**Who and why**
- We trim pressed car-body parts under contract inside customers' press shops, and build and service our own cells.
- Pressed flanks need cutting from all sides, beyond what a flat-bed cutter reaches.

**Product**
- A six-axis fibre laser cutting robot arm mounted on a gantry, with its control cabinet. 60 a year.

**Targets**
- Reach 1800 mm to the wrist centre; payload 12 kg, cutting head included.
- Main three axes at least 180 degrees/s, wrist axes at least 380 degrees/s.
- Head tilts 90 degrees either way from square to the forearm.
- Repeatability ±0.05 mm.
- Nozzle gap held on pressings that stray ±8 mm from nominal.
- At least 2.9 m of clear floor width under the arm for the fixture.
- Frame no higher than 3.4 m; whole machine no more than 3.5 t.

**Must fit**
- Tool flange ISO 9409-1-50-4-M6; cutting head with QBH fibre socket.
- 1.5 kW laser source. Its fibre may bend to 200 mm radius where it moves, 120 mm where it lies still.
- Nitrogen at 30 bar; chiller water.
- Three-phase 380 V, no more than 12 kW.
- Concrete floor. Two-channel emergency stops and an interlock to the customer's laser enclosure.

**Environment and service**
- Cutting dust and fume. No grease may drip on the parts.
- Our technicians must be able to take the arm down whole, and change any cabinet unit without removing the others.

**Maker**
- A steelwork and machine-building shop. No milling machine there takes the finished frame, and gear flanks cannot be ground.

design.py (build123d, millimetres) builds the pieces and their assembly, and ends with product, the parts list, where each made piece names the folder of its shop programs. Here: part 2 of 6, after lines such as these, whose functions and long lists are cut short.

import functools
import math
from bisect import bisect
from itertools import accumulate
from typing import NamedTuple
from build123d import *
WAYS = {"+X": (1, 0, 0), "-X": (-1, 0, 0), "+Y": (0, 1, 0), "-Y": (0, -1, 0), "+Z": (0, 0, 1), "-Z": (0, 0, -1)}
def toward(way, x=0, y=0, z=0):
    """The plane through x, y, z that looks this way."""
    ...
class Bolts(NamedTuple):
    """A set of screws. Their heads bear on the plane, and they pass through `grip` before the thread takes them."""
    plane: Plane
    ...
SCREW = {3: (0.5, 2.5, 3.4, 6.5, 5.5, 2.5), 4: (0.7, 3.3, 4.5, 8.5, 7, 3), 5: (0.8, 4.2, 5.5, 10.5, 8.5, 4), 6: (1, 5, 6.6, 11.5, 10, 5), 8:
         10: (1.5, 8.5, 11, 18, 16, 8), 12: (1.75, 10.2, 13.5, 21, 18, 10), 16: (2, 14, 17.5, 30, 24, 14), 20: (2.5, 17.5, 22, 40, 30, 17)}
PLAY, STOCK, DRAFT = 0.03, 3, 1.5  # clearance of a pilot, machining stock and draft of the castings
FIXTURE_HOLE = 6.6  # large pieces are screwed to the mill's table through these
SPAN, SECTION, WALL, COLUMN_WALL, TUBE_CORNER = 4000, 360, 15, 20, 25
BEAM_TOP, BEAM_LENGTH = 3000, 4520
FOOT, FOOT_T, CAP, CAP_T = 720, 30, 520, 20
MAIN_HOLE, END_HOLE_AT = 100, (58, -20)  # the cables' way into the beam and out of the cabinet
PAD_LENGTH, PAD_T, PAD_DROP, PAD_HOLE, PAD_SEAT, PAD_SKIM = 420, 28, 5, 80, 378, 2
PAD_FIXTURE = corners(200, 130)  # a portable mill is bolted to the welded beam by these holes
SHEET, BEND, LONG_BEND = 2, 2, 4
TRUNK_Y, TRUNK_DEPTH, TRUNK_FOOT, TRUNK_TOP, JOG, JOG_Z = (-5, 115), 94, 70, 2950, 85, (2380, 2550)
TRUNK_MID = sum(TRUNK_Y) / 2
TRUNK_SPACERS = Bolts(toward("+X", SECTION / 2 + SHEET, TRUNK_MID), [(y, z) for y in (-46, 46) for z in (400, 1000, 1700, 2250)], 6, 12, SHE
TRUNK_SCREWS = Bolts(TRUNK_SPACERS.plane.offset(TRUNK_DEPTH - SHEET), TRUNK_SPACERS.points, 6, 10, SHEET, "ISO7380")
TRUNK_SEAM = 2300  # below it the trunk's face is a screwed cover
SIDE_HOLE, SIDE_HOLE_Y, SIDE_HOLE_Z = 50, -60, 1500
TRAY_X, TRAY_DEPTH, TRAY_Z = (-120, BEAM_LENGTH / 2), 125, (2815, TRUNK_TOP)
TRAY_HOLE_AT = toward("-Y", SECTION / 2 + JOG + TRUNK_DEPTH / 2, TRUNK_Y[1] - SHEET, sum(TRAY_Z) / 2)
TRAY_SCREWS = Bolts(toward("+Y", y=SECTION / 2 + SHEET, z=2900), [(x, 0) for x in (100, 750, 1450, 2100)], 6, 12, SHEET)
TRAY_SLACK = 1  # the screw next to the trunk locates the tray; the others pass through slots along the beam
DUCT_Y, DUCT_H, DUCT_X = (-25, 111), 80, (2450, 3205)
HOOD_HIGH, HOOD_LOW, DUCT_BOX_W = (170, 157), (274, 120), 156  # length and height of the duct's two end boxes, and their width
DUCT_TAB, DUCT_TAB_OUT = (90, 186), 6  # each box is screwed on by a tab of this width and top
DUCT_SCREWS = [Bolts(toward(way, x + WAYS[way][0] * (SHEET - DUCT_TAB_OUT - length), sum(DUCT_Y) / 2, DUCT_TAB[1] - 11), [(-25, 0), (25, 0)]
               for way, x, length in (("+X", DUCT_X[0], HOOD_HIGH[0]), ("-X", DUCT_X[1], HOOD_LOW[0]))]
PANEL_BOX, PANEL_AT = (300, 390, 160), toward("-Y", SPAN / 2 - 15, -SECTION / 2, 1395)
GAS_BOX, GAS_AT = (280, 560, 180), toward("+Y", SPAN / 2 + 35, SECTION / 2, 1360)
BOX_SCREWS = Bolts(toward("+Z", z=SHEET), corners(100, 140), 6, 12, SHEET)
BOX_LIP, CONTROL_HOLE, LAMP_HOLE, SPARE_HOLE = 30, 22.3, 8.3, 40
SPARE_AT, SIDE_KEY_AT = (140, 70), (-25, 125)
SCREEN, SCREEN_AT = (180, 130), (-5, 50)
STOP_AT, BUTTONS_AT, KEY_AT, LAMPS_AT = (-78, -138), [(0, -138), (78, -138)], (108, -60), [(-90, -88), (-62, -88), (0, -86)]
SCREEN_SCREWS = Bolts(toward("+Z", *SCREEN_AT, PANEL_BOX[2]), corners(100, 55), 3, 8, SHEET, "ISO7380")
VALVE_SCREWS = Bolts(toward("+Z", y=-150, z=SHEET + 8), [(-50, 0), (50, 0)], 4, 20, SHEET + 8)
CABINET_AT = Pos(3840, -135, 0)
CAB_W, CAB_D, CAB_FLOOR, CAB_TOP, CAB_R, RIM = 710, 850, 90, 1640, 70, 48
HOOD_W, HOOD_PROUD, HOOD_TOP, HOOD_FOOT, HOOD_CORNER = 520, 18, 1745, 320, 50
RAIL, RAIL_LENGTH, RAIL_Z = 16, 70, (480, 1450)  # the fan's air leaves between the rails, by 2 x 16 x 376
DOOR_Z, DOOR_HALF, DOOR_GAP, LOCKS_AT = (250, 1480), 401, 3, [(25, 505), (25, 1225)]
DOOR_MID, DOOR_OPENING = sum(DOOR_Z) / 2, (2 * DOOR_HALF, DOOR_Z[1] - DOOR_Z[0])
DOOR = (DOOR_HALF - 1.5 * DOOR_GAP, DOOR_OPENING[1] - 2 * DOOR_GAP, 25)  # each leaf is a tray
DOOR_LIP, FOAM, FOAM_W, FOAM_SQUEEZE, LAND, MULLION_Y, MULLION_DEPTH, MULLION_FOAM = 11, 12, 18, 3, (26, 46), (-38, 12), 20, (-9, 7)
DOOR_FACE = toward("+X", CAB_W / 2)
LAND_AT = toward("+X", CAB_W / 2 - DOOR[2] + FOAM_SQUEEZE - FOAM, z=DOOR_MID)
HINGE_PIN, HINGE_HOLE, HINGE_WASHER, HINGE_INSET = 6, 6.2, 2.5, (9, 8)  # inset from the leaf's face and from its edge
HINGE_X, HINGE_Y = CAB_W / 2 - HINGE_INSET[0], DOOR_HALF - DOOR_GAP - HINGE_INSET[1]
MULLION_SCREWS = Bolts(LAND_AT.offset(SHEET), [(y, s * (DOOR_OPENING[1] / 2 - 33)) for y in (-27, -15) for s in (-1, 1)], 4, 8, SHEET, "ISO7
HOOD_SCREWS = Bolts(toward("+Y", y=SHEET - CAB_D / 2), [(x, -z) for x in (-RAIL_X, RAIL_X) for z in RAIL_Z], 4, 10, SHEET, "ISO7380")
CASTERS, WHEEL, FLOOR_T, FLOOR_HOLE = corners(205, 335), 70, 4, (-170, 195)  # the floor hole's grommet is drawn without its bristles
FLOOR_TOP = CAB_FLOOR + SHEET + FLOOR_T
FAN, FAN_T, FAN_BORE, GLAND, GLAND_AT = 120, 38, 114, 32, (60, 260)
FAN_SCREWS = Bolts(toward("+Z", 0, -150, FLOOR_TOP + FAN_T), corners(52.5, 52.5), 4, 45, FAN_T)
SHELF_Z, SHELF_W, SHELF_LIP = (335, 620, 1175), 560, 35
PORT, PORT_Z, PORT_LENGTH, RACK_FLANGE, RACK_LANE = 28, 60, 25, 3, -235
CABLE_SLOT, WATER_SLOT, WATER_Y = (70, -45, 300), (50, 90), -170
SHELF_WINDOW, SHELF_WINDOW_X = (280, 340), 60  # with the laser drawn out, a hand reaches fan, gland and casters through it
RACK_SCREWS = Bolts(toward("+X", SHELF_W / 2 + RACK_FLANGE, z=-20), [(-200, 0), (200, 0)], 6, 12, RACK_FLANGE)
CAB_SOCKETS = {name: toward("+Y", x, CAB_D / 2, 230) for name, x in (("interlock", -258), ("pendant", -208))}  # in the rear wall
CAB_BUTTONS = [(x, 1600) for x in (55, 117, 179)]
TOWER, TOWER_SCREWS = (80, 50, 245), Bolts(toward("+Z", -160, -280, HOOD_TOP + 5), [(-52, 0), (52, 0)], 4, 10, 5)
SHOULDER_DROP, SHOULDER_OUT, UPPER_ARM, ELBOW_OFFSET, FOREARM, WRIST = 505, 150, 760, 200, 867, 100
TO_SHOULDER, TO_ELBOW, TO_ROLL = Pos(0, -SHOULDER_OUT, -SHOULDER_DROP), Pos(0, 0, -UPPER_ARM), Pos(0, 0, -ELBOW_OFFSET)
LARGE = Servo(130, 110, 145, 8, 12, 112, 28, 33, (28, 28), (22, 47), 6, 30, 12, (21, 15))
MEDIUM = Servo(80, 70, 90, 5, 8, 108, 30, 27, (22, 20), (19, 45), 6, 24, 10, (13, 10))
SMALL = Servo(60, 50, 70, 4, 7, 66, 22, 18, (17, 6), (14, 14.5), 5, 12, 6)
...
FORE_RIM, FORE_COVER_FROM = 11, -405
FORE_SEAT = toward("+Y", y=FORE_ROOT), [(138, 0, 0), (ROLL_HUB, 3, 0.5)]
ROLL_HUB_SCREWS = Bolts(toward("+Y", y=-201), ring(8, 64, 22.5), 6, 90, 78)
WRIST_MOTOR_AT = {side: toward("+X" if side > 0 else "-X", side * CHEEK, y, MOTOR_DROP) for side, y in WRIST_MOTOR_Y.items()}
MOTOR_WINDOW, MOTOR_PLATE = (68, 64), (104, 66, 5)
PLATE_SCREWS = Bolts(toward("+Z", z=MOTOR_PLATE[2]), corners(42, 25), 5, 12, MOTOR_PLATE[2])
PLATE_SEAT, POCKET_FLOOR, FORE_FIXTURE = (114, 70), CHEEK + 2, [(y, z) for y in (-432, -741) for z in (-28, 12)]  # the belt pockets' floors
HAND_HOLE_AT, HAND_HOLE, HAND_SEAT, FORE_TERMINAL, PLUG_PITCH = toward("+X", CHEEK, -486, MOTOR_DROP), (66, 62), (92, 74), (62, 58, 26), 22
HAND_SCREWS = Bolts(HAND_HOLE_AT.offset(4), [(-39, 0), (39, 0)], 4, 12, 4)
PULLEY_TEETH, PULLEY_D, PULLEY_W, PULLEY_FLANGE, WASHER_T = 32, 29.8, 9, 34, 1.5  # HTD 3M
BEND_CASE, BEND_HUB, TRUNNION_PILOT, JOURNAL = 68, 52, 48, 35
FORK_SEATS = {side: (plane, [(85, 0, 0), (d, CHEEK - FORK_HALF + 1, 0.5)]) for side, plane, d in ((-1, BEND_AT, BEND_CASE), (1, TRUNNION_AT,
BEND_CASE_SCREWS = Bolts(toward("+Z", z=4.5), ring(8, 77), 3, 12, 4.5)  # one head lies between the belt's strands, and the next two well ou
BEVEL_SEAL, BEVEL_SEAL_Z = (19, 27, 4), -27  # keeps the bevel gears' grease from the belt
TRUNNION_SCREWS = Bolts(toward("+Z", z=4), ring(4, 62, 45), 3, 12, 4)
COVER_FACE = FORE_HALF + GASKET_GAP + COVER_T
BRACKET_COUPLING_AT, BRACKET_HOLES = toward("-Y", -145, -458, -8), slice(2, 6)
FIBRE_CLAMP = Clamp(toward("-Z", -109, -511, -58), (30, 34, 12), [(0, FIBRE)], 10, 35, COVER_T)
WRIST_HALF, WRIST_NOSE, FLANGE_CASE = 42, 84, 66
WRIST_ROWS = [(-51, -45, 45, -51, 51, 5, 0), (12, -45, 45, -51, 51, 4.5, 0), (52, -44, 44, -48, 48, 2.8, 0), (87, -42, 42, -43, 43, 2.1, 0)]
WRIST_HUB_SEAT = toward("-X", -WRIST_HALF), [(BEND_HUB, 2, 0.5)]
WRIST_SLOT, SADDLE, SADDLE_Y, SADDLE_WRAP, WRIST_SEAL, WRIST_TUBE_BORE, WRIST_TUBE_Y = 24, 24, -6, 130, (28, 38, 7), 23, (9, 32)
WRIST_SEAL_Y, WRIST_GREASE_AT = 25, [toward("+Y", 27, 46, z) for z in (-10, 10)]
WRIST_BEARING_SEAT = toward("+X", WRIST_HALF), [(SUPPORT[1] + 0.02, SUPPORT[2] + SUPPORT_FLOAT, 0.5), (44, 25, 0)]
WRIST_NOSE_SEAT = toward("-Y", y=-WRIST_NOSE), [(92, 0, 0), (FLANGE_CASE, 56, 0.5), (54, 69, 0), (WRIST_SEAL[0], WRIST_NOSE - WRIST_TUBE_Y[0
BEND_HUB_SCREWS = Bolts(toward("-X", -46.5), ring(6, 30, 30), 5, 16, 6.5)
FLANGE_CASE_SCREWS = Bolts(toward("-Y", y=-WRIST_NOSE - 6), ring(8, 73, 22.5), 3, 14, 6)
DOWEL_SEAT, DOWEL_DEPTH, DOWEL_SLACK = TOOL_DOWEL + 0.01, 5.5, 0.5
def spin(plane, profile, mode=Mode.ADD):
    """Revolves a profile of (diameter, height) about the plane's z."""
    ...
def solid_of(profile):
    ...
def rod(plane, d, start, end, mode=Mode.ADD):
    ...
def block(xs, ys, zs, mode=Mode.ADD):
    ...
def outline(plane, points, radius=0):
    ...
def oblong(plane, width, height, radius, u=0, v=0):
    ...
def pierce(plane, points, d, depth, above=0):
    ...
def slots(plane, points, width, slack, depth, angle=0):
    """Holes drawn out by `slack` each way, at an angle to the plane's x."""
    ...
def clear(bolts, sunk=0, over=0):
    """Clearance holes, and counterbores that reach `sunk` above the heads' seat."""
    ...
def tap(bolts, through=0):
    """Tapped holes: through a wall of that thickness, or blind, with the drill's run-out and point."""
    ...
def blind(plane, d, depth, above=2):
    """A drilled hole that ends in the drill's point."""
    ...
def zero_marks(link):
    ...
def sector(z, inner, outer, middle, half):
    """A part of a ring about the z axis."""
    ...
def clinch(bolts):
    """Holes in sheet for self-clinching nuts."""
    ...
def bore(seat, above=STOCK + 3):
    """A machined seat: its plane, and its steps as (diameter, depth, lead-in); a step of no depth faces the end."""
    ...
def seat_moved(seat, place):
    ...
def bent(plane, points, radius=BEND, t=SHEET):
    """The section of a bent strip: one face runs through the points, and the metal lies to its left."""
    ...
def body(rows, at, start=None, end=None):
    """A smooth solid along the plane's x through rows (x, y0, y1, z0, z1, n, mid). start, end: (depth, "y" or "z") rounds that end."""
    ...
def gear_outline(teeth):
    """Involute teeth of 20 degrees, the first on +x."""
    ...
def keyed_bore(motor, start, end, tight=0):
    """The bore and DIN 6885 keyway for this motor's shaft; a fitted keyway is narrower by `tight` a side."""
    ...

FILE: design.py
def make_arm_pad():
    """Welded in as it is cut. Once the beam is stress-relieved, its seat and slot are milled and its holes are drilled."""
    with BuildPart() as pad:
        block((-PAD_LENGTH / 2, PAD_LENGTH / 2), (-SECTION / 2, SECTION / 2), (-PAD_SKIM, PAD_T))
        block((-PAD_SEAT / 2, PAD_SEAT / 2), (-SECTION, SECTION), (-PAD_SKIM, 0), Mode.SUBTRACT)
        pierce(Plane.XY.offset(PAD_T), [(0, 0)], PAD_HOLE, PAD_T)
        tap(BASE_BOLTS, PAD_T)
        pierce(Plane.XY.offset(PAD_T), DOWELS[:1], DOWEL, PAD_T)
        slots(Plane.XY.offset(PAD_SLOT_DEPTH), DOWELS[1:], PAD_SLOT, DOWEL_SLACK, PAD_SLOT_DEPTH)
        pierce(Plane.XY.offset(PAD_T), PAD_FIXTURE, FIXTURE_HOLE, PAD_T + PAD_SKIM)
    return pad.part


# ---------------------------------------------------------------- Ducts and boxes
def trunk_line(x):
    return [(x, TRUNK_FOOT), (x, JOG_Z[0]), (x + JOG, JOG_Z[1]), (x + JOG, TRUNK_TOP)]


def make_trunk():
    """A channel on the column; its two sides run on upward and step out round the cap plates."""
    back, front, (y0, y1) = SECTION / 2, SECTION / 2 + TRUNK_DEPTH - SHEET, TRUNK_Y
    with BuildPart() as trunk:
        extrude(bent(Plane.XY.offset(TRUNK_FOOT), [(front, y1), (back, y1), (back, y0), (front, y0)], LONG_BEND), JOG_Z[0] - TRUNK_FOOT - 4, dir=(0, 0, 1))
        edge = back + LONG_BEND + SHEET + 1
        side = [(edge, JOG_Z[0] - 5), (front, JOG_Z[0] - 5), (front, JOG_Z[0] + 0.5), (front + JOG, JOG_Z[1] + 0.5), (front + JOG, TRUNK_TOP - SHEET - BEND - 1),
                (front + JOG - 3, TRUNK_TOP - SHEET), (BEAM_LENGTH / 2 - SPAN / 2 + 2, TRUNK_TOP - SHEET), (BEAM_LENGTH / 2 - SPAN / 2 + 2, JOG_Z[1]), (edge, JOG_Z[0] + 10)]
        for y in (y0, y1 - SHEET):
            extrude(outline(toward("-Y", y=y), side), SHEET, dir=(0, 1, 0))
        clear(TRUNK_SPACERS)
        pierce(toward("+X", back + SHEET), [(TRUNK_MID, SIDE_HOLE_Z)], SIDE_HOLE, SHEET)
        pierce(toward("-Y", y=y0), [(back + TRUNK_DEPTH / 2, SIDE_HOLE_Z)], SIDE_HOLE, SHEET)
        pierce(TRAY_HOLE_AT, [(0, 0)], SIDE_HOLE, SHEET)
    return trunk.part


def make_trunk_face():
    x = SECTION / 2 + TRUNK_DEPTH
    with BuildPart() as face:
        line = [(x, TRUNK_SEAM), *trunk_line(x)[1:], (BEAM_LENGTH / 2 - SPAN / 2 + 2, TRUNK_TOP)]
        extrude(bent(toward("-Y", y=TRUNK_Y[0]), line), TRUNK_Y[1] - TRUNK_Y[0], dir=(0, 1, 0))
    return face.part


def make_trunk_cover():
    x = SECTION / 2 + TRUNK_DEPTH
    with BuildPart() as cover:
        block((x - SHEET, x), TRUNK_Y, (HOOD_HIGH[1] - 20, TRUNK_SEAM - 1))
        clear(TRUNK_SCREWS)
        clinch(trunk_duct_screws())
    return cover.part


def trunk_duct_screws():
    return DUCT_SCREWS[0].moved(Pos(-SPAN / 2, 0, 0))


def make_beam_tray():
    y0, y1, (z0, z1) = SECTION / 2, SECTION / 2 + TRAY_DEPTH, TRAY_Z
    with BuildPart() as tray:
        extrude(bent(toward("+X", TRAY_X[0]), [(y0, z1), (y0, z0), (y1, z0), (y1, z1)], LONG_BEND), TRAY_X[1] - TRAY_X[0], dir=(1, 0, 0))
        clear(TRAY_SCREWS._replace(points=TRAY_SCREWS.points[-1:]))
        slots(TRAY_SCREWS.plane, TRAY_SCREWS.points[:-1], SCREW[TRAY_SCREWS.d][2], TRAY_SLACK, SHEET)
        pierce(TRAY_SCREWS.plane.offset(TRAY_DEPTH - SHEET), TRAY_SCREWS.points, 14, SHEET)
        pierce(toward("+Z", z=z0 + SHEET), SOCKETS, SIDE_HOLE, SHEET)
    return tray.part


def make_tray_corner():
    """Leads the cables from the trunk round the beam's end into the tray."""
    x0, x1, y0, y1, (z0, z1) = TRAY_X[1], SPAN / 2 + SECTION / 2 + TRUNK_DEPTH + JOG, TRUNK_Y[1] + 1, SECTION / 2 + TRAY_DEPTH, TRAY_Z
    with BuildPart() as corner:
        extrude(bent(toward("-Y", y=y0), [(x0, z0), (x1, z0), (x1, z1), (x0, z1)]), y1 - y0 - SHEET - BEND, dir=(0, 1, 0))
        extrude(bent(Plane.XY.offset(z0 + 5), [(x1, y1 - 20), (x1, y1), (x0, y1)]), z1 - z0 - 10, dir=(0, 0, 1))
    return corner.part


def make_floor_duct():
    with BuildPart() as duct:
        extrude(bent(toward("+X", DUCT_X[0]), [(DUCT_Y[1], 0), (DUCT_Y[1], DUCT_H), (DUCT_Y[0], DUCT_H), (DUCT_Y[0], 0)]), DUCT_X[1] - DUCT_X[0], dir=(1, 0, 0))
    return duct.part


def duct_box(length, height):
    """An end box of the floor duct, from x = -length to 0, where its roof slopes down to the duct."""
    half, slope = DUCT_BOX_W / 2, 24
    with BuildPart() as box:
        extrude(bent(toward("+X", -length), [(half, 0), (half, height), (-half, height), (-half, 0)]), length - slope - 4, dir=(1, 0, 0))
        extrude(bent(toward("-Y", y=5 - half), [(0, DUCT_H - SHEET), (0, height - slope), (-slope, height), (-length, height)]), 2 * half - 10, dir=(0, 1, 0))
        for y in (-half, half - SHEET):
            extrude(outline(toward("-Y", y=y), [(-slope - 5, 0), (0, 0), (0, height - slope), (5 - slope, height - 5), (-slope - 5, height - 5)]), SHEET, dir=(0, 1, 0))
        tab = SHEET - DUCT_TAB_OUT - length
        extrude(bent(toward("-Y"), [(5 - length, height), (tab, height), (tab, DUCT_TAB[1])]), DUCT_TAB[0] / 2, both=True)
        clear(DUCT_SCREWS[0]._replace(plane=toward("+X", tab, z=DUCT_SCREWS[0].plane.origin.Z)))
    return box.part


def make_column_duct_box():
    with BuildPart() as box:
        add(duct_box(*HOOD_HIGH))
        block((-HOOD_HIGH[0], SPAN / 2 + FOOT / 2 + 2 - DUCT_X[0]), (-100, 100), (0, FOOT_T + 1), Mode.SUBTRACT)
    return box.part


def make_cabinet_duct_box():
    return duct_box(*HOOD_LOW)


def lid_screws(size, way):
    return Bolts(toward(way, y=WAYS[way][1] * size[1] / 2, z=BOX_LIP - 10), [(-size[0] / 2 + 40, 0), (size[0] / 2 - 40, 0)], 4, 8, SHEET, "ISO7380")


def box_back(size):
    half = size[1] / 2 - SHEET
    with BuildPart() as back:
        extrude(bent(toward("+X"), [(-half, BOX_LIP), (-half, 0), (half, 0), (half, BOX_LIP)]), size[0] / 2 - 6, both=True)
        clear(BOX_SCREWS)
        pierce(Plane.XY.offset(SHEET), [(0, 0)], SIDE_HOLE, SHEET)
        for way in ("+Y", "-Y"):
            clinch(lid_screws(size, way))
    return back.part


def tray(size, foot=0, lip=0):
    """A tray with four folded sides that close at the corners; the side at +x may end in a lip that turns outward."""
    w, h, d, zone = size[0] / 2, size[1] / 2, size[2], BEND + SHEET
    with BuildPart() as folded:
        start = [(w + lip, foot + SHEET), (w, foot + SHEET)] if lip else [(w, foot)]
        extrude(bent(toward("-Y"), [*start, (w, d), (-w, d), (-w, foot)]), h - zone - 1, both=True)
        extrude(bent(toward("+X"), [(h, foot), (h, d), (-h, d), (-h, foot)]), w - zone - 1, both=True)
        for s in (-1, 1):
            block((s * w, s * (w - SHEET)), (-h, h), (foot + (zone + 1) * (s * lip > 0), d - zone - 1))
            block((SHEET + 0.5 - w, w - SHEET - 0.5), (s * h, s * (h - SHEET)), (foot, d - zone - 1))
    return folded.part


def box_lid(size):
    with BuildPart() as lid:
        add(tray(size, 1))
        for way in ("+Y", "-Y"):
            clear(lid_screws(size, way))
    return lid.part


def make_panel_back():
    return box_back(PANEL_BOX)


def make_panel_lid():
    face = Plane.XY.offset(PANEL_BOX[2])
    with BuildPart() as lid:
        add(box_lid(PANEL_BOX))
        extrude(oblong(face, *SCREEN, 2, *SCREEN_AT), -SHEET, mode=Mode.SUBTRACT)
        clear(SCREEN_SCREWS)
        pierce(face, [STOP_AT, KEY_AT, *BUTTONS_AT], CONTROL_HOLE, SHEET)
        pierce(face, LAMPS_AT, LAMP_HOLE, SHEET)
        pierce(toward("+X", PANEL_BOX[0] / 2), [SPARE_AT], SPARE_HOLE, SHEET)
        pierce(toward("+X", PANEL_BOX[0] / 2), [SIDE_KEY_AT], CONTROL_HOLE, SHEET)
    return lid.part


def make_gas_back():
    with BuildPart() as back:
        add(box_back(GAS_BOX))
        clear(VALVE_SCREWS)
    return back.part


def make_gas_lid():
    return box_lid(GAS_BOX)


# ---------------------------------------------------------------- Cabinet
def arch(plane, half, foot, top, radius):
    """A panel with two round corners, at `top`."""
    with BuildSketch() as sketch:
        with Locations((0, (foot + top) / 2)):
            Rectangle(2 * half, abs(top - foot))
        fillet(sketch.vertices().group_by(Axis.Y)[-1 if top > foot else 0], radius)
    return plane * sketch.sketch


def make_cabinet_shell():
    """Both sides and the floor, rolled from one sheet."""
    w, d = CAB_W / 2, CAB_D / 2 - SHEET
    with BuildPart() as shell:
        extrude(bent(toward("-Y"), [(-w, CAB_TOP), (-w, CAB_FLOOR), (w, CAB_FLOOR), (w, CAB_TOP)], CAB_R - SHEET), d, both=True)
        extrude(arch(toward("+X"), d, 0, CAB_TOP - SHEET, CAB_R - SHEET), CAB_W, both=True, mode=Mode.INTERSECT)
        extrude(oblong(toward("+X"), *DOOR_OPENING, 2, 0, DOOR_MID), CAB_W, both=True, mode=Mode.SUBTRACT)
        clinch(shell_screws())
        floor_holes(Plane.XY.offset(CAB_FLOOR + SHEET), SHEET)
        clear(FAN_SCREWS, over=FLOOR_T + SHEET)
    return shell.part


def shell_screws():
    return DUCT_SCREWS[1].moved(CABINET_AT.inverse())


def floor_holes(plane, depth):
    pierce(plane, CASTERS, 13, depth)
    pierce(plane, [FLOOR_HOLE], MAIN_HOLE, depth)
    pierce(plane, [(RACK_LANE, WATER_Y)], SIDE_HOLE, depth)
    pierce(plane, [GLAND_AT], GLAND + 0.5, depth)
    pierce(plane, [tuple(FAN_SCREWS.plane.origin)[:2]], FAN_BORE, depth)


def make_cabinet_floor():
    with BuildPart() as floor:
        extrude(oblong(Plane.XY, SHELF_W, CAB_D - 40, 10), FLOOR_T)
        floor_holes(Plane.XY.offset(FLOOR_T), FLOOR_T)
        tap(FAN_SCREWS.moved(Pos(0, 0, FLOOR_T - FLOOR_TOP)), FLOOR_T)
    return floor.part


def make_cabinet_rim():
    top = CAB_TOP - CAB_R - 30
    with BuildPart() as rim:
        extrude(arch(toward("-Y"), CAB_W / 2, top, CAB_FLOOR, CAB_R), SHEET)
        extrude(arch(toward("-Y"), CAB_W / 2 - RIM, top, CAB_FLOOR + RIM, CAB_R - RIM), SHEET, mode=Mode.SUBTRACT)
    return rim.part


def wrap(depth, foot, top):
    return bent(toward("+X"), [(depth, foot), (depth, top), (-depth, top), (-depth, foot)], CAB_R - SHEET)


def make_cabinet_cap():
    with BuildPart() as cap:
        extrude(wrap(CAB_D / 2, CAB_TOP - CAB_R - 30, CAB_TOP), RIM / 2, both=True)
    return cap.part


def make_cabinet_body():
    with BuildPart() as wall:
        extrude(wrap(CAB_D / 2, CAB_FLOOR + RIM, CAB_TOP), CAB_W / 2 - RIM, both=True)
        extrude(arch(toward("-Y"), CAB_W / 2 - RIM, HOOD_TOP, CAB_FLOOR + RIM, CAB_R - RIM), CAB_D, both=True, mode=Mode.INTERSECT)
        clear(HOOD_SCREWS)
        clear(HOOD_SCREWS.moved(Rot(0, 0, 180)))
        for face in CAB_SOCKETS.values():
            pierce(face, [(0, 0)], CONTROL_HOLE, SHEET)
        extrude(oblong(Plane.XY.offset(CAB_TOP), 400, 120, 20, 0, -250), -SHEET, mode=Mode.SUBTRACT)  # lets leads and the fan's air out under the hood
        block((CAB_BUTTONS[0][0] - 30, CAB_BUTTONS[-1][0] + 30), (-CAB_D, -325), (CAB_TOP - CAB_R - 20, HOOD_TOP), Mode.SUBTRACT)  # room for the buttons' contact blocks
    return wall.part


def make_cabinet_hood():
    with BuildPart() as hood:
        extrude(wrap(CAB_D / 2 + HOOD_PROUD, HOOD_FOOT, HOOD_TOP), HOOD_W / 2, both=True)
        extrude(arch(toward("-Y"), HOOD_W / 2, HOOD_TOP + 1, HOOD_FOOT, HOOD_CORNER), CAB_D, both=True, mode=Mode.INTERSECT)
        pierce(toward("-Y", y=-CAB_D / 2 - HOOD_PROUD), CAB_BUTTONS, CONTROL_HOLE, SHEET)
        clinch(TOWER_SCREWS)
        pierce(TOWER_SCREWS.plane.offset(-TOWER_SCREWS.grip), [(0, 0)], 16, SHEET)
    return hood.part


def make_hood_cheek():
    foot = HOOD_FOOT + HOOD_CORNER
    with BuildPart() as cheek:
        extrude(arch(toward("+X"), CAB_D / 2 + HOOD_PROUD - SHEET, foot, HOOD_TOP - SHEET, CAB_R - SHEET), SHEET / 2, both=True)
        extrude(arch(toward("+X"), CAB_D / 2 + 0.5, foot, CAB_TOP + 0.5, CAB_R), SHEET, both=True, mode=Mode.SUBTRACT)
    return cheek.part


RAIL_SCREWS = HOOD_SCREWS._replace(plane=toward("+Y", y=RAIL / 2 + SHEET), points=[(0, 0)])


def make_hood_rail():
    with BuildPart() as rail:
        Box(RAIL_LENGTH, RAIL, RAIL)
        tap(RAIL_SCREWS)
    return rail.part


def hinge_holes(sides):
    pierce(Plane.XY.offset(DOOR_Z[1] + SHEET), [(HINGE_X, s * HINGE_Y) for s in sides], HINGE_HOLE, DOOR_OPENING[1] + 2 * SHEET)


def make_door_frame():
    """Welded behind the opening: sill, lintel and jambs round the land that carries the seal"""
    depth = CAB_W / 2 - LAND_AT.origin.X
    with BuildPart() as frame:
        add(toward("-X", CAB_W / 2 - SHEET, z=DOOR_MID).location * tray((*(v + 2 * SHEET for v in DOOR_OPENING), depth)))
        extrude(oblong(LAND_AT, *(v - 2 * land for v, land in zip(DOOR_OPENING, LAND)), 15), -SHEET, mode=Mode.SUBTRACT)
        hinge_holes((-1, 1))
        clinch(MULLION_SCREWS)
    return frame.part


def make_mullion():
    """A channel behind the leaves' seam, which the locks' cams catch; it is unscrewed to change a racked unit"""
    (y0, y1), face, zone = MULLION_Y, LAND_AT.origin.X + SHEET, BEND + SHEET
    with BuildPart() as mullion:
        channel = bent(Plane.XY.offset(DOOR_MID), [(face - MULLION_DEPTH, y0), (face, y0), (face, y1), (face - MULLION_DEPTH, y1)])
        extrude(channel, DOOR_OPENING[1] / 2 - LAND[1] - 12, both=True)
        extrude(oblong(LAND_AT, y1 - y0 - 2 * zone - 1, DOOR_OPENING[1] - 2 * (BEND + FOAM_W + 1), 2, (y0 + y1) / 2), SHEET)
        clear(MULLION_SCREWS)
    return mullion.part


def leaf(side, lip=0):
    with BuildPart() as door:
        add(toward("+X", CAB_W / 2 - DOOR[2], side * (DOOR[0] + DOOR_GAP) / 2, DOOR_MID).location * tray(DOOR, lip=lip))
        hinge_holes([side])
    return door.part


def make_cabinet_door():
    """Shuts first; the other leaf then bears on its lip."""
    return leaf(-1, DOOR_LIP)


def make_lock_door():
    edge = CAB_W / 2 - DOOR[2]
    with BuildPart() as door:
        add(leaf(1))
        block((edge, edge + SHEET), (0, DOOR_GAP / 2 + SHEET + 0.2), DOOR_Z, Mode.SUBTRACT)
        pierce(DOOR_FACE, LOCKS_AT, CONTROL_HOLE, SHEET)
    return door.part


def make_shelf():
    half = CAB_D / 2 - SHEET
    with BuildPart() as shelf:
        extrude(bent(toward("-Y"), [(SHELF_W / 2, -SHELF_LIP), (SHELF_W / 2, 0), (-SHELF_W / 2, 0), (-SHELF_W / 2, -SHELF_LIP)]), half, both=True)
        clinch(RACK_SCREWS)
        width, start, end = CABLE_SLOT
        extrude(oblong(Plane.XY, width, end - start, 15, RACK_LANE, (start + end) / 2), -SHEET, mode=Mode.SUBTRACT)
        extrude(oblong(Plane.XY, *WATER_SLOT, 15, RACK_LANE, WATER_Y), -SHEET, mode=Mode.SUBTRACT)
        extrude(oblong(Plane.XY, *SHELF_WINDOW, 30, SHELF_WINDOW_X), -SHEET, mode=Mode.SUBTRACT)
    return shelf.part


# ---------------------------------------------------------------- Arm castings: a skin with its stock, the cored rooms, then the machining
@functools.cache
def base_skin():
    parting = Plane.XY.offset(-BASE_T)
    with BuildPart() as skin:
        extrude(oblong(parting, BASE_PLATE, BASE_PLATE, 14), BASE_T + STOCK, taper=DRAFT)
        spin(Plane.XY, solid_of([(DRUM, -BASE_T), (DRUM - 7, 3 - DRUM_DEPTH), (DRUM - 12, -DRUM_DEPTH)]))
        extrude(oblong(toward("-Z", z=-BASE_T), 2 * BOX_HALF + 6, 250, 8, 0, 125 - BOX_BACK - 2 * STOCK), BOX_DEPTH - BASE_T, taper=DRAFT)
        extrude(oblong(BOX_LUG_AT, 36, 44, 6), 46, taper=3)
    return skin.part


@functools.cache
def base_room():
    inner = DRUM - 2 * DRUM_WALL
    with BuildPart() as room:
        extrude(oblong(BASE_COVER_AT.offset(12), *BOX_MOUTH, 12), -230)
        rod(Plane.XY, DRUM - 4, 0, -DRUM_DEPTH, Mode.SUBTRACT)
        extrude(oblong(toward("+Y", y=120, z=-73), *BASE_WINDOW, 12), 90)
        spin(Plane.XY, solid_of([(inner, 8), (inner - 4, DECK[0] + 8), (inner - 20, DECK[0]), (TUBE - 8, DECK[0]), (TUBE - 8, DECK[1]), (inner - 20, DECK[1]), (inner - 6, DECK[1] - 7), (inner - 3, -DRUM_DEPTH - 5)]))
        extrude(sector(DECK[1], STOP_R - STOP_W / 2 + 1, inner / 2 + 2, 90, STOP_DOG), DRUM_DEPTH + DECK[1] - 2, dir=(0, 0, -1), mode=Mode.SUBTRACT)  # the stop's dog
    return room.part


def socket_seat(at, length):
    return oblong(SOCKET_AT, SOCKET_W + 7, length + 14, 5.5, *at)

def make_base():
    with BuildPart() as base:
        add(base_skin())
        add(base_room(), mode=Mode.SUBTRACT)
        block((-200, 200), (-200, 200), (0, 10), Mode.SUBTRACT)
        block((-200, 200), (BOX_BACK - GASKET_GAP, BOX_BACK + 20), (0, -200), Mode.SUBTRACT)
        bore(BASE_DECK_SEAT)
        bore(BASE_HUB_SEAT, 1)
        clear(SWIVEL_RV.hub_bolts.moved(SWIVEL_AT.location))
        clear(BASE_BOLTS, sunk=4)
        pierce(Plane.XY, DOWELS, DOWEL, BASE_T)
        for at, length, cut, bolts in zip(SOCKETS, SOCKET_LENGTHS, SOCKET_CUTS, SOCKET_SCREWS):
            extrude(socket_seat(at, length), 3, mode=Mode.SUBTRACT)
            extrude(oblong(SOCKET_AT, *cut, 5.5, *at), -BOX_WALL - 2, mode=Mode.SUBTRACT)
            tap(bolts, BOX_WALL + 2)
        clear(BASE_CLAMP.bolts._replace(grip=BASE_CLAMP.wall), sunk=2)
        blind(VENT_AT, VENT, VENT_AT.origin.dot(VENT_AT.z_dir) - VENT_FROM + VENT / 2)
        pierce(VENT_AT, [(0, 0)], GREASE_PORT, VENT_THREAD, 2)
        blind(VENT_RISER, VENT - 2, VENT_AT.origin.Z - VENT_RISER.origin.Z, 0)
        zero_marks("base")
        pierce(Plane.XY, BASE_FIXTURE, FIXTURE_HOLE, DRUM_DEPTH)
        tap(TUBE_SCREWS)
        tap(BASE_COVER_SCREWS)
    return base.part


NECK_AT = Plane((0, 0, 0), x_dir=(0, 0, -1), z_dir=(0, -1, 0))
SHOULDER_AXIS = toward("+X", y=-SHOULDER_OUT, z=-SHOULDER_DROP)


@functools.cache
def turret_skin():
    under = toward("-Z", z=RIM_Z[1])
    with BuildPart() as skin:
        spin(Plane.XY, solid_of([(256, -167), (259, RIM_Z[0] + 3), (265, RIM_Z[0]), (TURRET_RIM - 6, RIM_Z[0]), (TURRET_RIM - 1, RIM_Z[0] - 3), (TURRET_RIM, RIM_Z[1]),
                                 (TURRET_DRUM + 8, RIM_Z[1]), (TURRET_DRUM, RIM_Z[1] - 5), (TURRET_DRUM - 3, TURRET_FLOOR + 4), (TURRET_DRUM - 11, TURRET_FLOOR)]))
        add(body(NECK, NECK_AT))
        spin(SHOULDER_AXIS, solid_of(SHOULDER_CONE))
        # the wing that shields the harness, and the lug on the rim
        extrude(oblong(under, 54, 170, 10, 136, -35), 106, taper=2)
        extrude(oblong(under, 50, 130, 8, 137, -162), 78, taper=2)
        extrude(oblong(under.offset(70), 42, 40, 6, 137, -203), 26, taper=3)
        extrude(oblong(under, 26, 36, 5, -135, 140), 22, taper=3)
        rod(GREASE_AT, 28, -22, 0)
    return skin.part


@functools.cache
def turret_gear_room():
    with BuildPart() as room:
        spin(Plane.XY, solid_of([(SWIVEL_RV.pilot - 6, -160), (SWIVEL_RV.pilot - 6, -204), (288, -204), (300, -210), (300, -232), (288, -238)]))
    return room.part


@functools.cache
def turret_neck_room():
    rows = [(s, x0 + NECK_WALL + 2, x1 - NECK_WALL, f0 + NECK_WALL, f1 - NECK_WALL - 2, n, mid) for s, x0, x1, f0, f1, n, mid in NECK[:5]]
    with BuildPart() as room:
        add(body(rows, NECK_AT))
        block((-200, 200), (-300, 0), (-200, TURRET_FLOOR - 2), Mode.SUBTRACT)
        spin(SHOULDER_AXIS, solid_of([(d + 4, x) for d, x in SHOULDER_CONE]), Mode.SUBTRACT)
        block((-200, 200), (-300, 0), (-415, -500), Mode.SUBTRACT)
        rod(toward("+Y", NECK_WINDOW[1], 0, NECK_WINDOW[2]), NECK_WINDOW[0], -70, -25)
    return room.part


@functools.cache
def turret_shoulder_room():
    with BuildPart() as room:
        spin(SHOULDER_AXIS, solid_of([(162, -40), (162, 30), (28, 30), (28, 56), (178, 56), (178, 88), (220, 88), (220, 128)]))
    return room.part


def stop_groove():
    with BuildSketch() as sketch:
        SlotArc(Edge.make_circle(STOP_R, start_angle=270 - BUFFER_ANGLE, end_angle=270 + BUFFER_ANGLE), STOP_W)
    return Plane.XY.offset(STOP_FLOOR) * sketch.face()


def make_turret():
    with BuildPart() as turret:
        add(turret_skin())
        add([turret_gear_room(), turret_neck_room(), turret_shoulder_room()], mode=Mode.SUBTRACT)
        bore(SWIVEL_SEAT)
        bore(SWIVEL_SEAL_SEAT, 1)
        bore(SWIVEL_MOTOR_SEAT, STOCK + 1)
        bore(seat_moved(SHOULDER_SEAT, TO_SHOULDER), STOCK + 1)
        bore(seat_moved(SHOULDER_MOTOR_SEAT, TO_SHOULDER), STOCK + 1)
        tap(SWIVEL_RV.case_bolts.moved(SWIVEL_AT.location))
        tap(LARGE.bolts(25).moved(SWIVEL_MOTOR_AT.location))
        tap(SHOULDER_RV.case_bolts.moved(TO_SHOULDER * SHOULDER_AT.location))
        tap(LARGE.bolts(25).moved(TO_SHOULDER * SHOULDER_MOTOR_AT.location), 20)
        tap(SHOULDER_COVER_SCREWS.moved(TO_SHOULDER))
        pierce(GREASE_AT, [(0, 0)], GREASE_PORT, 40)
        for outlet in (SWIVEL_OUTLET, Plane(TO_SHOULDER * SHOULDER_OUTLET.location)):
            pierce(outlet, [(0, 0)], GREASE_PORT, 24)
        pierce(Plane.XY, TURRET_FIXTURE, FIXTURE_HOLE, 300)
        extrude(stop_groove(), RIM_Z[0] - STOP_FLOOR, dir=(0, 0, 1), mode=Mode.SUBTRACT)
        tap(CLAMP_SCREWS)
        tap(LEAD_CLAMP.bolts)
        zero_marks("turret")
    return turret.part


ARM_AT = Plane((0, 0, 0), x_dir=(0, 0, -1), z_dir=(1, 0, 0))


@functools.cache
def upper_arm_skin():
    with BuildPart() as skin:
        add(body(ARM_ROWS, ARM_AT, (108, "z"), (86, "z")))
        spin(toward("+X"), solid_of([(254, 118), (256, ARM_MID), (252, 158), (196, 178)]))
        spin(toward("+X", z=-UPPER_ARM), solid_of([(177, 95), (180, ARM_MID), (176, 155), (150, 164)]))
        extrude(oblong(GUARD_AT.offset(-12), 70, GUARD[1] - 8, 10, -3), 12 + STOCK, taper=3)
        # the round well for the shoulder's bolts runs out in a shallow flute
        spin(toward("+X"), solid_of([(160, 158 + STOCK), (168, 168), (171, 200)]), Mode.SUBTRACT)
        loft([outline(toward("+X", x), [(-62 - g, -40), (62 + g, -40), (14 + g, -222 - g), (-14 - g, -222 - g)], 12) for x, g in ((180, 0), (202, 8))], mode=Mode.SUBTRACT)
        # a second one runs up from the elbow's cap
        tip, foot, length = ELBOW_FLUTE
        loft([outline(ELBOW_FLUTE_AT.offset(g), [(-tip - g, g), (tip + g, g), (foot + g, -length), (-foot - g, -length)], 7) for g in (0, 10)], mode=Mode.SUBTRACT)
        for plane, (_, (d, depth, _)) in (ARM_SHOULDER_SEAT, ARM_ELBOW_SEAT):
            spin(plane, solid_of([(d - 8, STOCK - depth), (d - 6, 2 * STOCK)]), Mode.SUBTRACT)
    return skin.part


@functools.cache
def upper_arm_well():
    with BuildPart() as well:
        spin(ARM_CAP_SEAT[0], solid_of([(106, -27), (108, 12)]))
    return well.part


@functools.cache
def upper_arm_room():
    with BuildPart() as room:
        add(body(ARM_ROOM, ARM_AT))
        for s in CORE_HOLES:
            spin(toward("+X", z=-s), solid_of([(CORE_HOLE - 2, 105), (CORE_HOLE, ARM_MID), (CORE_HOLE, 152)]))
    return room.part


def make_upper_arm():
    with BuildPart() as arm:
        add(upper_arm_skin())
        add([upper_arm_room(), upper_arm_well()], mode=Mode.SUBTRACT)
        bore(ARM_SHOULDER_SEAT, STOCK + 1)
        bore(ARM_ELBOW_SEAT, STOCK + 1)
        bore(ARM_CAP_SEAT, 22)
        extrude(oblong(GUARD_AT, 100, GUARD[1] + 20, 0), STOCK + 1, mode=Mode.SUBTRACT)
        bore(ARM_WELL_SEAT, STOCK + 1)
        clear(SHOULDER_RV.hub_bolts.moved(SHOULDER_AT.location))
        clear(ELBOW_RV.hub_bolts.moved(TO_ELBOW * ELBOW_AT.location))
        for port in ARM_GREASE_AT:
            pierce(port, [(0, 0)], GREASE_PORT, 30)
        pierce(toward("+X", GUARD_AT.origin.X), ARM_FIXTURE, FIXTURE_HOLE, 100)
        tap(ARM_CAP_SCREWS)
        tap(GUARD_SCREWS)
        zero_marks("upper arm")
    return arm.part


ROLL_AXIS = toward("+Y", z=-ELBOW_OFFSET)


@functools.cache
def elbow_skin():
    with BuildPart() as skin:
        for x in WEB_X:
            extrude(outline(toward("+X" if x > 0 else "-X"), [(y, z if x > 0 else -z) for y, z in ELBOW_WEB], 16), abs(x), taper=3)
        for x in WEB_X:
            chamfer(skin.faces().filter_by(Plane.YZ).sort_by_distance((x, -130, -80))[0].edges(), 7)
        for s, pocket in ELBOW_POCKETS.items():
            loft([outline(toward("+X", s * x), [(y + (y + 125) * g, z + (z + 50) * g) for y, z in pocket], 7) for x, g in ((7, -0.1), (60, 0))], mode=Mode.SUBTRACT)
        spin(toward("+X"), solid_of(ELBOW_HUB))
        spin(ROLL_AXIS, solid_of([(ROLL_HOUSING - 4, ROLL_FRONT - STOCK), (ROLL_HOUSING, ROLL_FRONT + 8), (ROLL_HOUSING, ROLL_BACK + STOCK)]))
        spin(BARREL_AT, solid_of([(BARREL + 9, -BARREL_AT.origin.X), (BARREL, STOCK)]))
    return skin.part


@functools.cache
def elbow_hub_room():
    with BuildPart() as room:
        spin(toward("+X"), solid_of([(104, -70), (104, -43), (150, -43), (166, -32), (176, 0), (174, 17), (158, 25), (22, 25), (22, 47), (127, 47), (127, 105)]))
    return room.part


@functools.cache
def elbow_roll_room():
    with BuildPart() as room:
        spin(ROLL_AXIS, solid_of([(ROLL_CASE - 6, ROLL_FRONT - 10), (ROLL_CASE - 6, -163), (70, -163), (70, -140), (120, -140), (128, -135), (128, ROLL_BACK + 10)]))
    return room.part


@functools.cache
def elbow_barrel_room():
    with BuildPart() as room:
        spin(BARREL_AT, solid_of([(BARREL_ROOM - 10, -BARREL_DEPTH), (BARREL_ROOM - 2, 5 - BARREL_DEPTH), (BARREL_ROOM + 4, 10)]))
    return room.part


def grease_port(plane, depth):
    pierce(plane, [(0, 0)], PLUG_FACE, 0, 12)
    pierce(plane, [(0, 0)], GREASE_PORT, depth)


def make_elbow_housing():
    with BuildPart() as elbow:
        add(elbow_skin())
        add([elbow_hub_room(), elbow_roll_room(), elbow_barrel_room()], mode=Mode.SUBTRACT)
        for seat in (ELBOW_SEAT, ELBOW_MOTOR_SEAT, ROLL_SEAT, ROLL_BACK_SEAT, ROLL_MOTOR_SEAT, ROLL_TUBE_SEAT):
            bore(seat, STOCK + 0.5)
        pierce(BARREL_AT, [(0, 0)], PINION_PORT, 165)
        pierce(toward("+X", 90, HARNESS_PORT_Y, -ELBOW_OFFSET), [(0, 0)], HARNESS_PORT, 40)
        pierce(toward("-X", -90, HARNESS_PORT_Y, -ELBOW_OFFSET), [(0, 0)], LEAD_PORT, 40)
        pierce(ELBOW_OUTLET, [(0, 0)], GREASE_PORT, 18)
        tap(ELBOW_RV.case_bolts.moved(ELBOW_AT.location))
        tap(MEDIUM.bolts(20).moved(ELBOW_MOTOR_AT.location), 16)
        tap(ROLL_MOTOR_SCREWS.moved(ROLL_MOTOR_AT.location))
        tap(ROLL_TUBE_SCREWS.moved(ROLL_TUBE_AT.location))
        for bolts in (ELBOW_COVER_SCREWS, BARREL_SCREWS, ROLL_LID_SCREWS):
            tap(bolts)
        clear(ROLL_CASE_SCREWS, sunk=13)
        for port in ROLL_GREASE_AT:
            grease_port(port, 24)
        zero_marks("elbow")
    return elbow.part


def fore_outline(x, inset, start=FORE_TOP[0][0]):
    """The forearm's side outline at x, drawn in by inset, from y = start to the tip."""
    r = TIP_R - inset
    with BuildSketch() as sketch:
        with BuildLine():
            top = Spline(*[(y, z - inset) for y, z in FORE_TOP], (-FOREARM, r), tangents=[(-1, -0.04), (-1, 0)])
            ThreePointArc((-FOREARM, r), (-FOREARM - r, 0), (-FOREARM, -r))
            bottom = Spline((-FOREARM, -r), *[(y, z + inset) for y, z in FORE_BOTTOM[::-1]], tangents=[(1, 0), (1, 0.04)])
            Line(bottom @ 1, top @ 0)
        make_face()
        if start != FORE_TOP[0][0]:
            split(bisect_by=Plane.YZ.offset(start), keep=Keep.BOTTOM)
            fillet(sketch.vertices().group_by(Axis.X)[-1], 30 - inset)
    return toward("+X", x) * sketch.face()


def cover_screws(side):
    """Round the rim of a belt pocket."""
    rim = fore_outline(0, 7.4, FORE_COVER_FROM - 3.6).outer_wire()
    nearest = [rim.closest_points(Vertex(0, y, z))[0] for y, z in [(-380, -5), (-FOREARM - 80, 0), *((y, z) for y in (-480, -610, -740, -FOREARM) for z in (-80, 70))]]
    bolts = Bolts(toward("+X" if side > 0 else "-X", side * COVER_FACE), [], 3, 10, GASKET_GAP + COVER_T, "ISO7380")
    return bolts._replace(points=[(round(p.Y, 1), side * round(p.Z, 1)) for p in nearest])


def pocket_outline(x, inset=FORE_RIM):
    return fore_outline(x, inset, FORE_COVER_FROM - inset + 4)


@functools.cache
def forearm_skin():
    x = FORE_HALF + STOCK
    with BuildPart() as skin:
        loft([fore_outline(*level) for level in ((-x, 5), (10 - x, 2), (0, 0), (x - 10, 2), (x, 5))], ruled=True)
        spin(toward("+Y"), solid_of([(118, FORE_TOP[0][0] - 1), (210, -392), (300, -420), (300, -1000)]), Mode.INTERSECT)
        for side in (-1, 1):
            loft([pocket_outline(side * level, FORE_RIM + stock) for level, stock in ((POCKET_FLOOR, 2.6), (x + 1, 1.8))], mode=Mode.SUBTRACT)
        spin(toward("+Y"), solid_of([(132, FORE_ROOT + STOCK), (134, FORE_ROOT - 26), (128, FORE_ROOT - 44), (88, -385)]))
    return skin.part


@functools.cache
def forearm_room():
    inside = CHEEK - 8
    with BuildPart() as room:
        extrude(fore_outline(0, 8), inside, both=True)
        spin(toward("+Y"), solid_of([(76, -306), (190, -392), (190, THROAT + 8 - FOREARM)]), Mode.INTERSECT)
        rod(toward("+Y"), ROLL_BORE, FORE_ROOT + 10, -310)
        rod(toward("+Y"), ROLL_BORE, THROAT + 12 - FOREARM, THROAT - 4 - FOREARM)
        extrude(oblong(Plane.XY, 2 * FORK_HALF, 2 * THROAT - 30, 10, 0, 15 - FOREARM), 66, both=True)
    return room.part


def make_forearm():
    with BuildPart() as arm:
        add(forearm_skin())
        add(forearm_room(), mode=Mode.SUBTRACT)
        bore(FORE_SEAT)
        tap(ROLL_HUB_SCREWS)
        for side, motor in WRIST_MOTOR_AT.items():
            block((side * FORE_HALF, side * 100), (-300, -1000), (-100, 100), Mode.SUBTRACT)
            extrude(pocket_outline(side * POCKET_FLOOR), 30, dir=(side, 0, 0), mode=Mode.SUBTRACT)
            extrude(oblong(motor, *PLATE_SEAT, 6.5), STOCK, mode=Mode.SUBTRACT)
            extrude(oblong(motor, *MOTOR_WINDOW, 6), -9, mode=Mode.SUBTRACT)
            tap(PLATE_SCREWS.moved(motor.location), 8)
            tap(cover_screws(side))
        extrude(oblong(HAND_HOLE_AT, *HAND_SEAT, 6.5), STOCK, mode=Mode.SUBTRACT)
        extrude(oblong(HAND_HOLE_AT, *HAND_HOLE, 6), -9, mode=Mode.SUBTRACT)
        tap(HAND_SCREWS, 8)
        for side, bolts in ((-1, BEND_CASE_SCREWS), (1, TRUNNION_SCREWS)):
            bore(FORK_SEATS[side], STOCK)
            tap(bolts.moved(FORK_SEATS[side][0].location))
        pierce(toward("+X", POCKET_FLOOR), FORE_FIXTURE, FIXTURE_HOLE, 2 * POCKET_FLOOR)
        zero_marks("forearm")
    return arm.part


@functools.cache
def wrist_skin():
    return body(WRIST_ROWS, Plane((0, 0, 0), x_dir=(0, -1, 0), z_dir=(0, 0, 1)), (51, "y"))


@functools.cache
def wrist_room():
    neck, y = WRIST_TUBE_BORE / 2, SADDLE_Y
    with BuildSketch() as slot:
        with BuildLine():
            saddle = CenterArc((y, neck + SADDLE), SADDLE, -90, SADDLE_WRAP)
            flank = PolarLine(saddle @ 1, 10, SADDLE_WRAP)
            Polyline(flank @ 1, (58, (flank @ 1).Y), (58, 0), (y, 0), (y, neck))
        make_face()
        mirror(about=Plane.XZ)
    with BuildPart() as room:
        extrude(toward("+X") * slot.sketch, WRIST_SLOT / 2, both=True)
        spin(toward("-Y"), solid_of([(WRIST_TUBE_BORE - 0.5, -y - 1), (WRIST_TUBE_BORE - 0.5, 18), (48, 18), (48, 31), (60, 31), (60, 94)]))
        rod(toward("+X"), 38, 20, 52)
        block((18, 24), (-25, -10), (-9, 9))
    return room.part


def make_wrist():
    with BuildPart() as wrist:
        add(wrist_skin())
        add(wrist_room(), mode=Mode.SUBTRACT)
        block((-WRIST_HALF, WRIST_HALF), (-100, 60), (-60, 60), Mode.INTERSECT)
        for seat in (WRIST_HUB_SEAT, WRIST_BEARING_SEAT, WRIST_NOSE_SEAT):
            bore(seat)
        tap(BEND_HUB_SCREWS)
        for port in WRIST_GREASE_AT:
            grease_port(port, 32)
        zero_marks("wrist")
        tap(FLANGE_CASE_SCREWS)
    return wrist.part


# ---------------------------------------------------------------- Turned pieces; a profile is (diameter, height), the outside first
def turned(profile):
    with BuildPart() as piece:
        spin(Plane.XY, profile)
    return piece.part


def sleeve(outer, inner, start, end):
    return turned([(outer, start), (outer, end), (inner, end), (inner, start)])


TUBE_PROFILE = ([(TUBE - 2, TUBE_END), (TUBE - 0.04, TUBE_END + 3), (TUBE - 0.04, -100), (TUBE_FLANGE, -100), (TUBE_FLANGE, -95)],
                [(TUBE_BORE + 2, TUBE_END), (TUBE_BORE, TUBE_END + 1.5), (TUBE_BORE, -96.5), (TUBE_BORE + 3, -95)])
TRUNNION_NOSE, JOURNAL_SHOULDER = BEVEL_SEAL_Z - BEVEL_SEAL[2], WRIST_HALF - CHEEK
# The circlip's groove is DIN 472, 28
TRUNNION_PROFILE = ([(JOURNAL - 1.5, TRUNNION_NOSE), (JOURNAL - 0.5, TRUNNION_NOSE + 0.5), (JOURNAL - 0.5, -27), (JOURNAL + 0.01, -26.5), (JOURNAL + 0.01, JOURNAL_SHOULDER), (38, JOURNAL_SHOULDER), (38, -18),
                     (TRUNNION_PILOT - 1, -18), (TRUNNION_PILOT - PLAY, -17.5), (TRUNNION_PILOT - PLAY, SHIM), (70, SHIM), (70, 4)],
                    [(BEVEL_SEAL[1] + 1, TRUNNION_NOSE), (BEVEL_SEAL[1], TRUNNION_NOSE + 0.5), (BEVEL_SEAL[1], BEVEL_SEAL_Z), (25, BEVEL_SEAL_Z), (25, -25), (28, -25),
                     (28, 0.9), (29.4, 0.9), (29.4, 2.2), (28, 2.2), (28, 3.5), (29, 4)])


def make_cable_tube():
    with BuildPart() as tube:
        spin(Plane.XY, TUBE_PROFILE[0] + TUBE_PROFILE[1][::-1])
        clear(TUBE_SCREWS)
    return tube.part


ROLL_TUBE_PROFILE = ([(ROLL_SEAL[0] - 2, -74), (ROLL_SEAL[0] - 0.04, -71), (ROLL_SEAL[0] - 0.04, -8), (ROLL_TUBE_PILOT - 2, -8), (ROLL_TUBE_PILOT - PLAY, -7), (ROLL_TUBE_PILOT - PLAY, 0), (ROLL_TUBE_FLANGE, 0), (ROLL_TUBE_FLANGE, 4)],
                     [(ROLL_TUBE_BORE + 1, -74), (ROLL_TUBE_BORE, -73), (ROLL_TUBE_BORE, -4), (ROLL_TUBE_BORE + 4, 1), (ROLL_TUBE_BORE + 14, 4)])
WRIST_TUBE_PROFILE = ([(WRIST_SEAL[0] - 2, WRIST_TUBE_Y[1]), (WRIST_SEAL[0] + 0.04, WRIST_TUBE_Y[1] - 3), (WRIST_SEAL[0] + 0.04, WRIST_TUBE_Y[0])],
                      [(WRIST_TUBE_BORE + 1, WRIST_TUBE_Y[1]), (WRIST_TUBE_BORE, WRIST_TUBE_Y[1] - 1), (WRIST_TUBE_BORE, WRIST_TUBE_Y[0])])


def make_roll_tube():
    with BuildPart() as tube:
        spin(Plane.XY, ROLL_TUBE_PROFILE[0] + ROLL_TUBE_PROFILE[1][::-1])
        clear(ROLL_TUBE_SCREWS)
    return tube.part


def make_wrist_tube():
    return turned(WRIST_TUBE_PROFILE[0] + WRIST_TUBE_PROFILE[1][::-1])


def make_trunnion():
    with BuildPart() as trunnion:
        spin(Plane.XY, TRUNNION_PROFILE[0] + TRUNNION_PROFILE[1][::-1])
        clear(TRUNNION_SCREWS)
    return trunnion.part


BEARING_SPACER, SHAFT_COLLAR = (27.9, 24, -18, -6), (18.5, 15.05, 1, 6)
INNER_SPACER = (*SHAFT_COLLAR[:2], *BEARING_SPACER[2:])  # takes the pulley screw's clamping force past the balls


def make_bearing_spacer():
    return sleeve(*BEARING_SPACER)


def make_inner_spacer():
    return sleeve(*INNER_SPACER)


def make_shaft_collar():
    return sleeve(*SHAFT_COLLAR)


def make_centre_gear():
    with BuildPart() as gear:
        extrude(Plane.XY.offset(GEAR_TOP) * gear_outline(GEAR_TEETH), GEAR_FACE, dir=(0, 0, -1))
        bore((toward("+Z", z=GEAR_TOP), [(GEAR_BORE, GEAR_FACE, 0.5)]))
        clear(GEAR_SCREWS, sunk=6)
    return gear.part


def make_swivel_pinion():
    start = LARGE.collar[1]
    with BuildPart() as pinion:
        extrude(Plane.XY.offset(start) * gear_outline(PINION_TEETH), GEAR_FACE, dir=(0, 0, 1))
        keyed_bore(LARGE, start, start + GEAR_FACE)
    return pinion.part


GROOVE, GROOVE_CIRCLE, PULLEY_LIP = 2, 29.2, 1.2


def make_pulley():
    start = SMALL.collar[1]
    with BuildPart() as pulley:
        rod(Plane.XY, PULLEY_FLANGE, start, start + PULLEY_LIP)
        with BuildSketch(Plane.XY.offset(start + PULLEY_LIP)):
            Circle(PULLEY_D / 2)
            with PolarLocations(GROOVE_CIRCLE / 2 + 1, PULLEY_TEETH):
                SlotCenterToCenter(2, GROOVE, mode=Mode.SUBTRACT)
        extrude(amount=PULLEY_W - PULLEY_LIP)
        keyed_bore(SMALL, start, start + PULLEY_W)
    return pulley.part


# ---------------------------------------------------------------- Covers and plates of the arm
PULLEY_SCREW = Bolts(toward("+Z", z=SMALL.collar[1] + PULLEY_W + WASHER_T), [(0, 0)], 4, 10, WASHER_T, "ISO7380")
PINION_SCREW = Bolts(toward("+Z", z=LARGE.collar[1] + GEAR_FACE + COVER_T), [(0, 0)], 6, 16, COVER_T, "ISO7380")


def disc(d, bolts):
    """A round plate under the heads of these screws."""
    with BuildPart() as plate:
        rod(bolts.plane, d, -bolts.grip, 0)
        clear(bolts)
    return plate.part


def make_pulley_washer():
    return disc(PULLEY_FLANGE, PULLEY_SCREW)


def make_pinion_washer():
    return disc(32, PINION_SCREW)


def make_pinion_shim():
    with BuildPart() as shim:
        add(sleeve(CARRIER_FLANGE, CARRIER + 2, CARRIER_T, CARRIER_T + SHIM))
        clear(ROLL_MOTOR_SCREWS)
    return shim.part


def make_trunnion_shim():
    """Picked from 0.2 to 0.8 thick, it sets the bevel pinion's depth"""
    with BuildPart() as shim:
        add(sleeve(70, TRUNNION_PILOT + 0.5, 0, SHIM))
        clear(TRUNNION_SCREWS)
    return shim.part


def make_flange_shim():
    """Picked from 0.2 to 0.8 thick, it sets the bevel gears' backlash"""
    with BuildPart() as shim:
        rod(WRIST_NOSE_SEAT[0], 80, 0, SHIM)
        rod(WRIST_NOSE_SEAT[0], FLANGE_CASE + 0.5, 0, SHIM, Mode.SUBTRACT)
        clear(FLANGE_CASE_SCREWS)
    return shim.part

def slider_outline(nose=False):
    """The foot reaches under the base's skirt, which keeps it in its groove."""
    return sector(STOP_FLOOR, STOP_R - STOP_W / 2 + 0.5, STOP_R + (5.5 if nose else STOP_W / 2 - 0.5), 270, STOP_NOSE if nose else STOP_FOOT)


def make_stop_slider():
    with BuildPart() as slider:
        extrude(slider_outline(), SLIDER[0], dir=(0, 0, 1))
        extrude(slider_outline(nose=True), SLIDER[1], dir=(0, 0, 1))
    return slider.part


def harness_groove(plane, length):
    """A groove along the plane's z that squeezes the harness by 1 against the face that the plane's y lies in."""
    extrude(oblong(plane, 2 * HARNESS - 2, HARNESS, HARNESS / 2 - 0.5), length / 2, both=True, mode=Mode.SUBTRACT)


def make_harness_clamp():
    with BuildPart() as clamp:
        extrude(oblong(CLAMP_AT, 28, 56, 4), 27)
        harness_groove(Plane(CLAMP_AT.origin, x_dir=(0, 0, 1), z_dir=(1, 0, 0)), 30)
        clear(CLAMP_SCREWS, sunk=16)
    return clamp.part


def jaw(clamp):
    """Its grooves are smaller than the cables, and flare at both ends."""
    length, width, height = clamp.size
    with BuildPart() as half:
        extrude(oblong(Plane.XY, length, width, 3), height)
        for x, d in clamp.lanes:
            spin(toward("+Y", x), solid_of([(d + 1, -width / 2), (d - SQUEEZE, 3 - width / 2), (d - SQUEEZE, width / 2 - 3), (d + 1, width / 2)]), Mode.SUBTRACT)
        pierce(Plane.XY.offset(height), clamp.bolts.points, SCREW[clamp.bolts.d][2], height)
    return half.part


def make_base_jaw():
    return jaw(BASE_CLAMP)


def make_lead_jaw():
    return jaw(LEAD_CLAMP)


def make_elbow_jaw():
    return jaw(ELBOW_CLAMP)


def make_fibre_jaw():
    return jaw(FIBRE_CLAMP)


def bracket_screws():
    bolts = cover_screws(-1)
    return bolts._replace(plane=bolts.plane.offset(COVER_T), points=bolts.points[BRACKET_HOLES], length=12, grip=bolts.grip + COVER_T)


def make_fibre_bracket():
    x, y, z = BRACKET_COUPLING_AT.origin
    tab, (length, width, _) = FIBRE_CLAMP.bolts.plane.origin, FIBRE_CLAMP.size
    with BuildPart() as bracket:
        extrude(fore_outline(-COVER_FACE, 3), COVER_T, dir=(-1, 0, 0))
        block((0, x), (-620, y - 10), (-100, 100), Mode.INTERSECT)
        extrude(bent(Plane.XY.offset(z), [(-COVER_FACE, y - 20), (-COVER_FACE, y + COVER_T), (x - 28, y + COVER_T)], COVER_T, COVER_T), 28, both=True)
        extrude(bent(toward("-Y", y=tab.Y), [(tab.X - length / 2 - 2, tab.Z), (-COVER_FACE, tab.Z), (-COVER_FACE, tab.Z + 20)], COVER_T, COVER_T), width / 2, both=True)
        pierce(BRACKET_COUPLING_AT, [(0, 0)], GLAND + 0.5, COVER_T)
        clear(FIBRE_CLAMP.bolts._replace(grip=COVER_T))
        clear(bracket_screws())
    return bracket.part


def make_arm_cap():
    return disc(139, ARM_CAP_SCREWS)
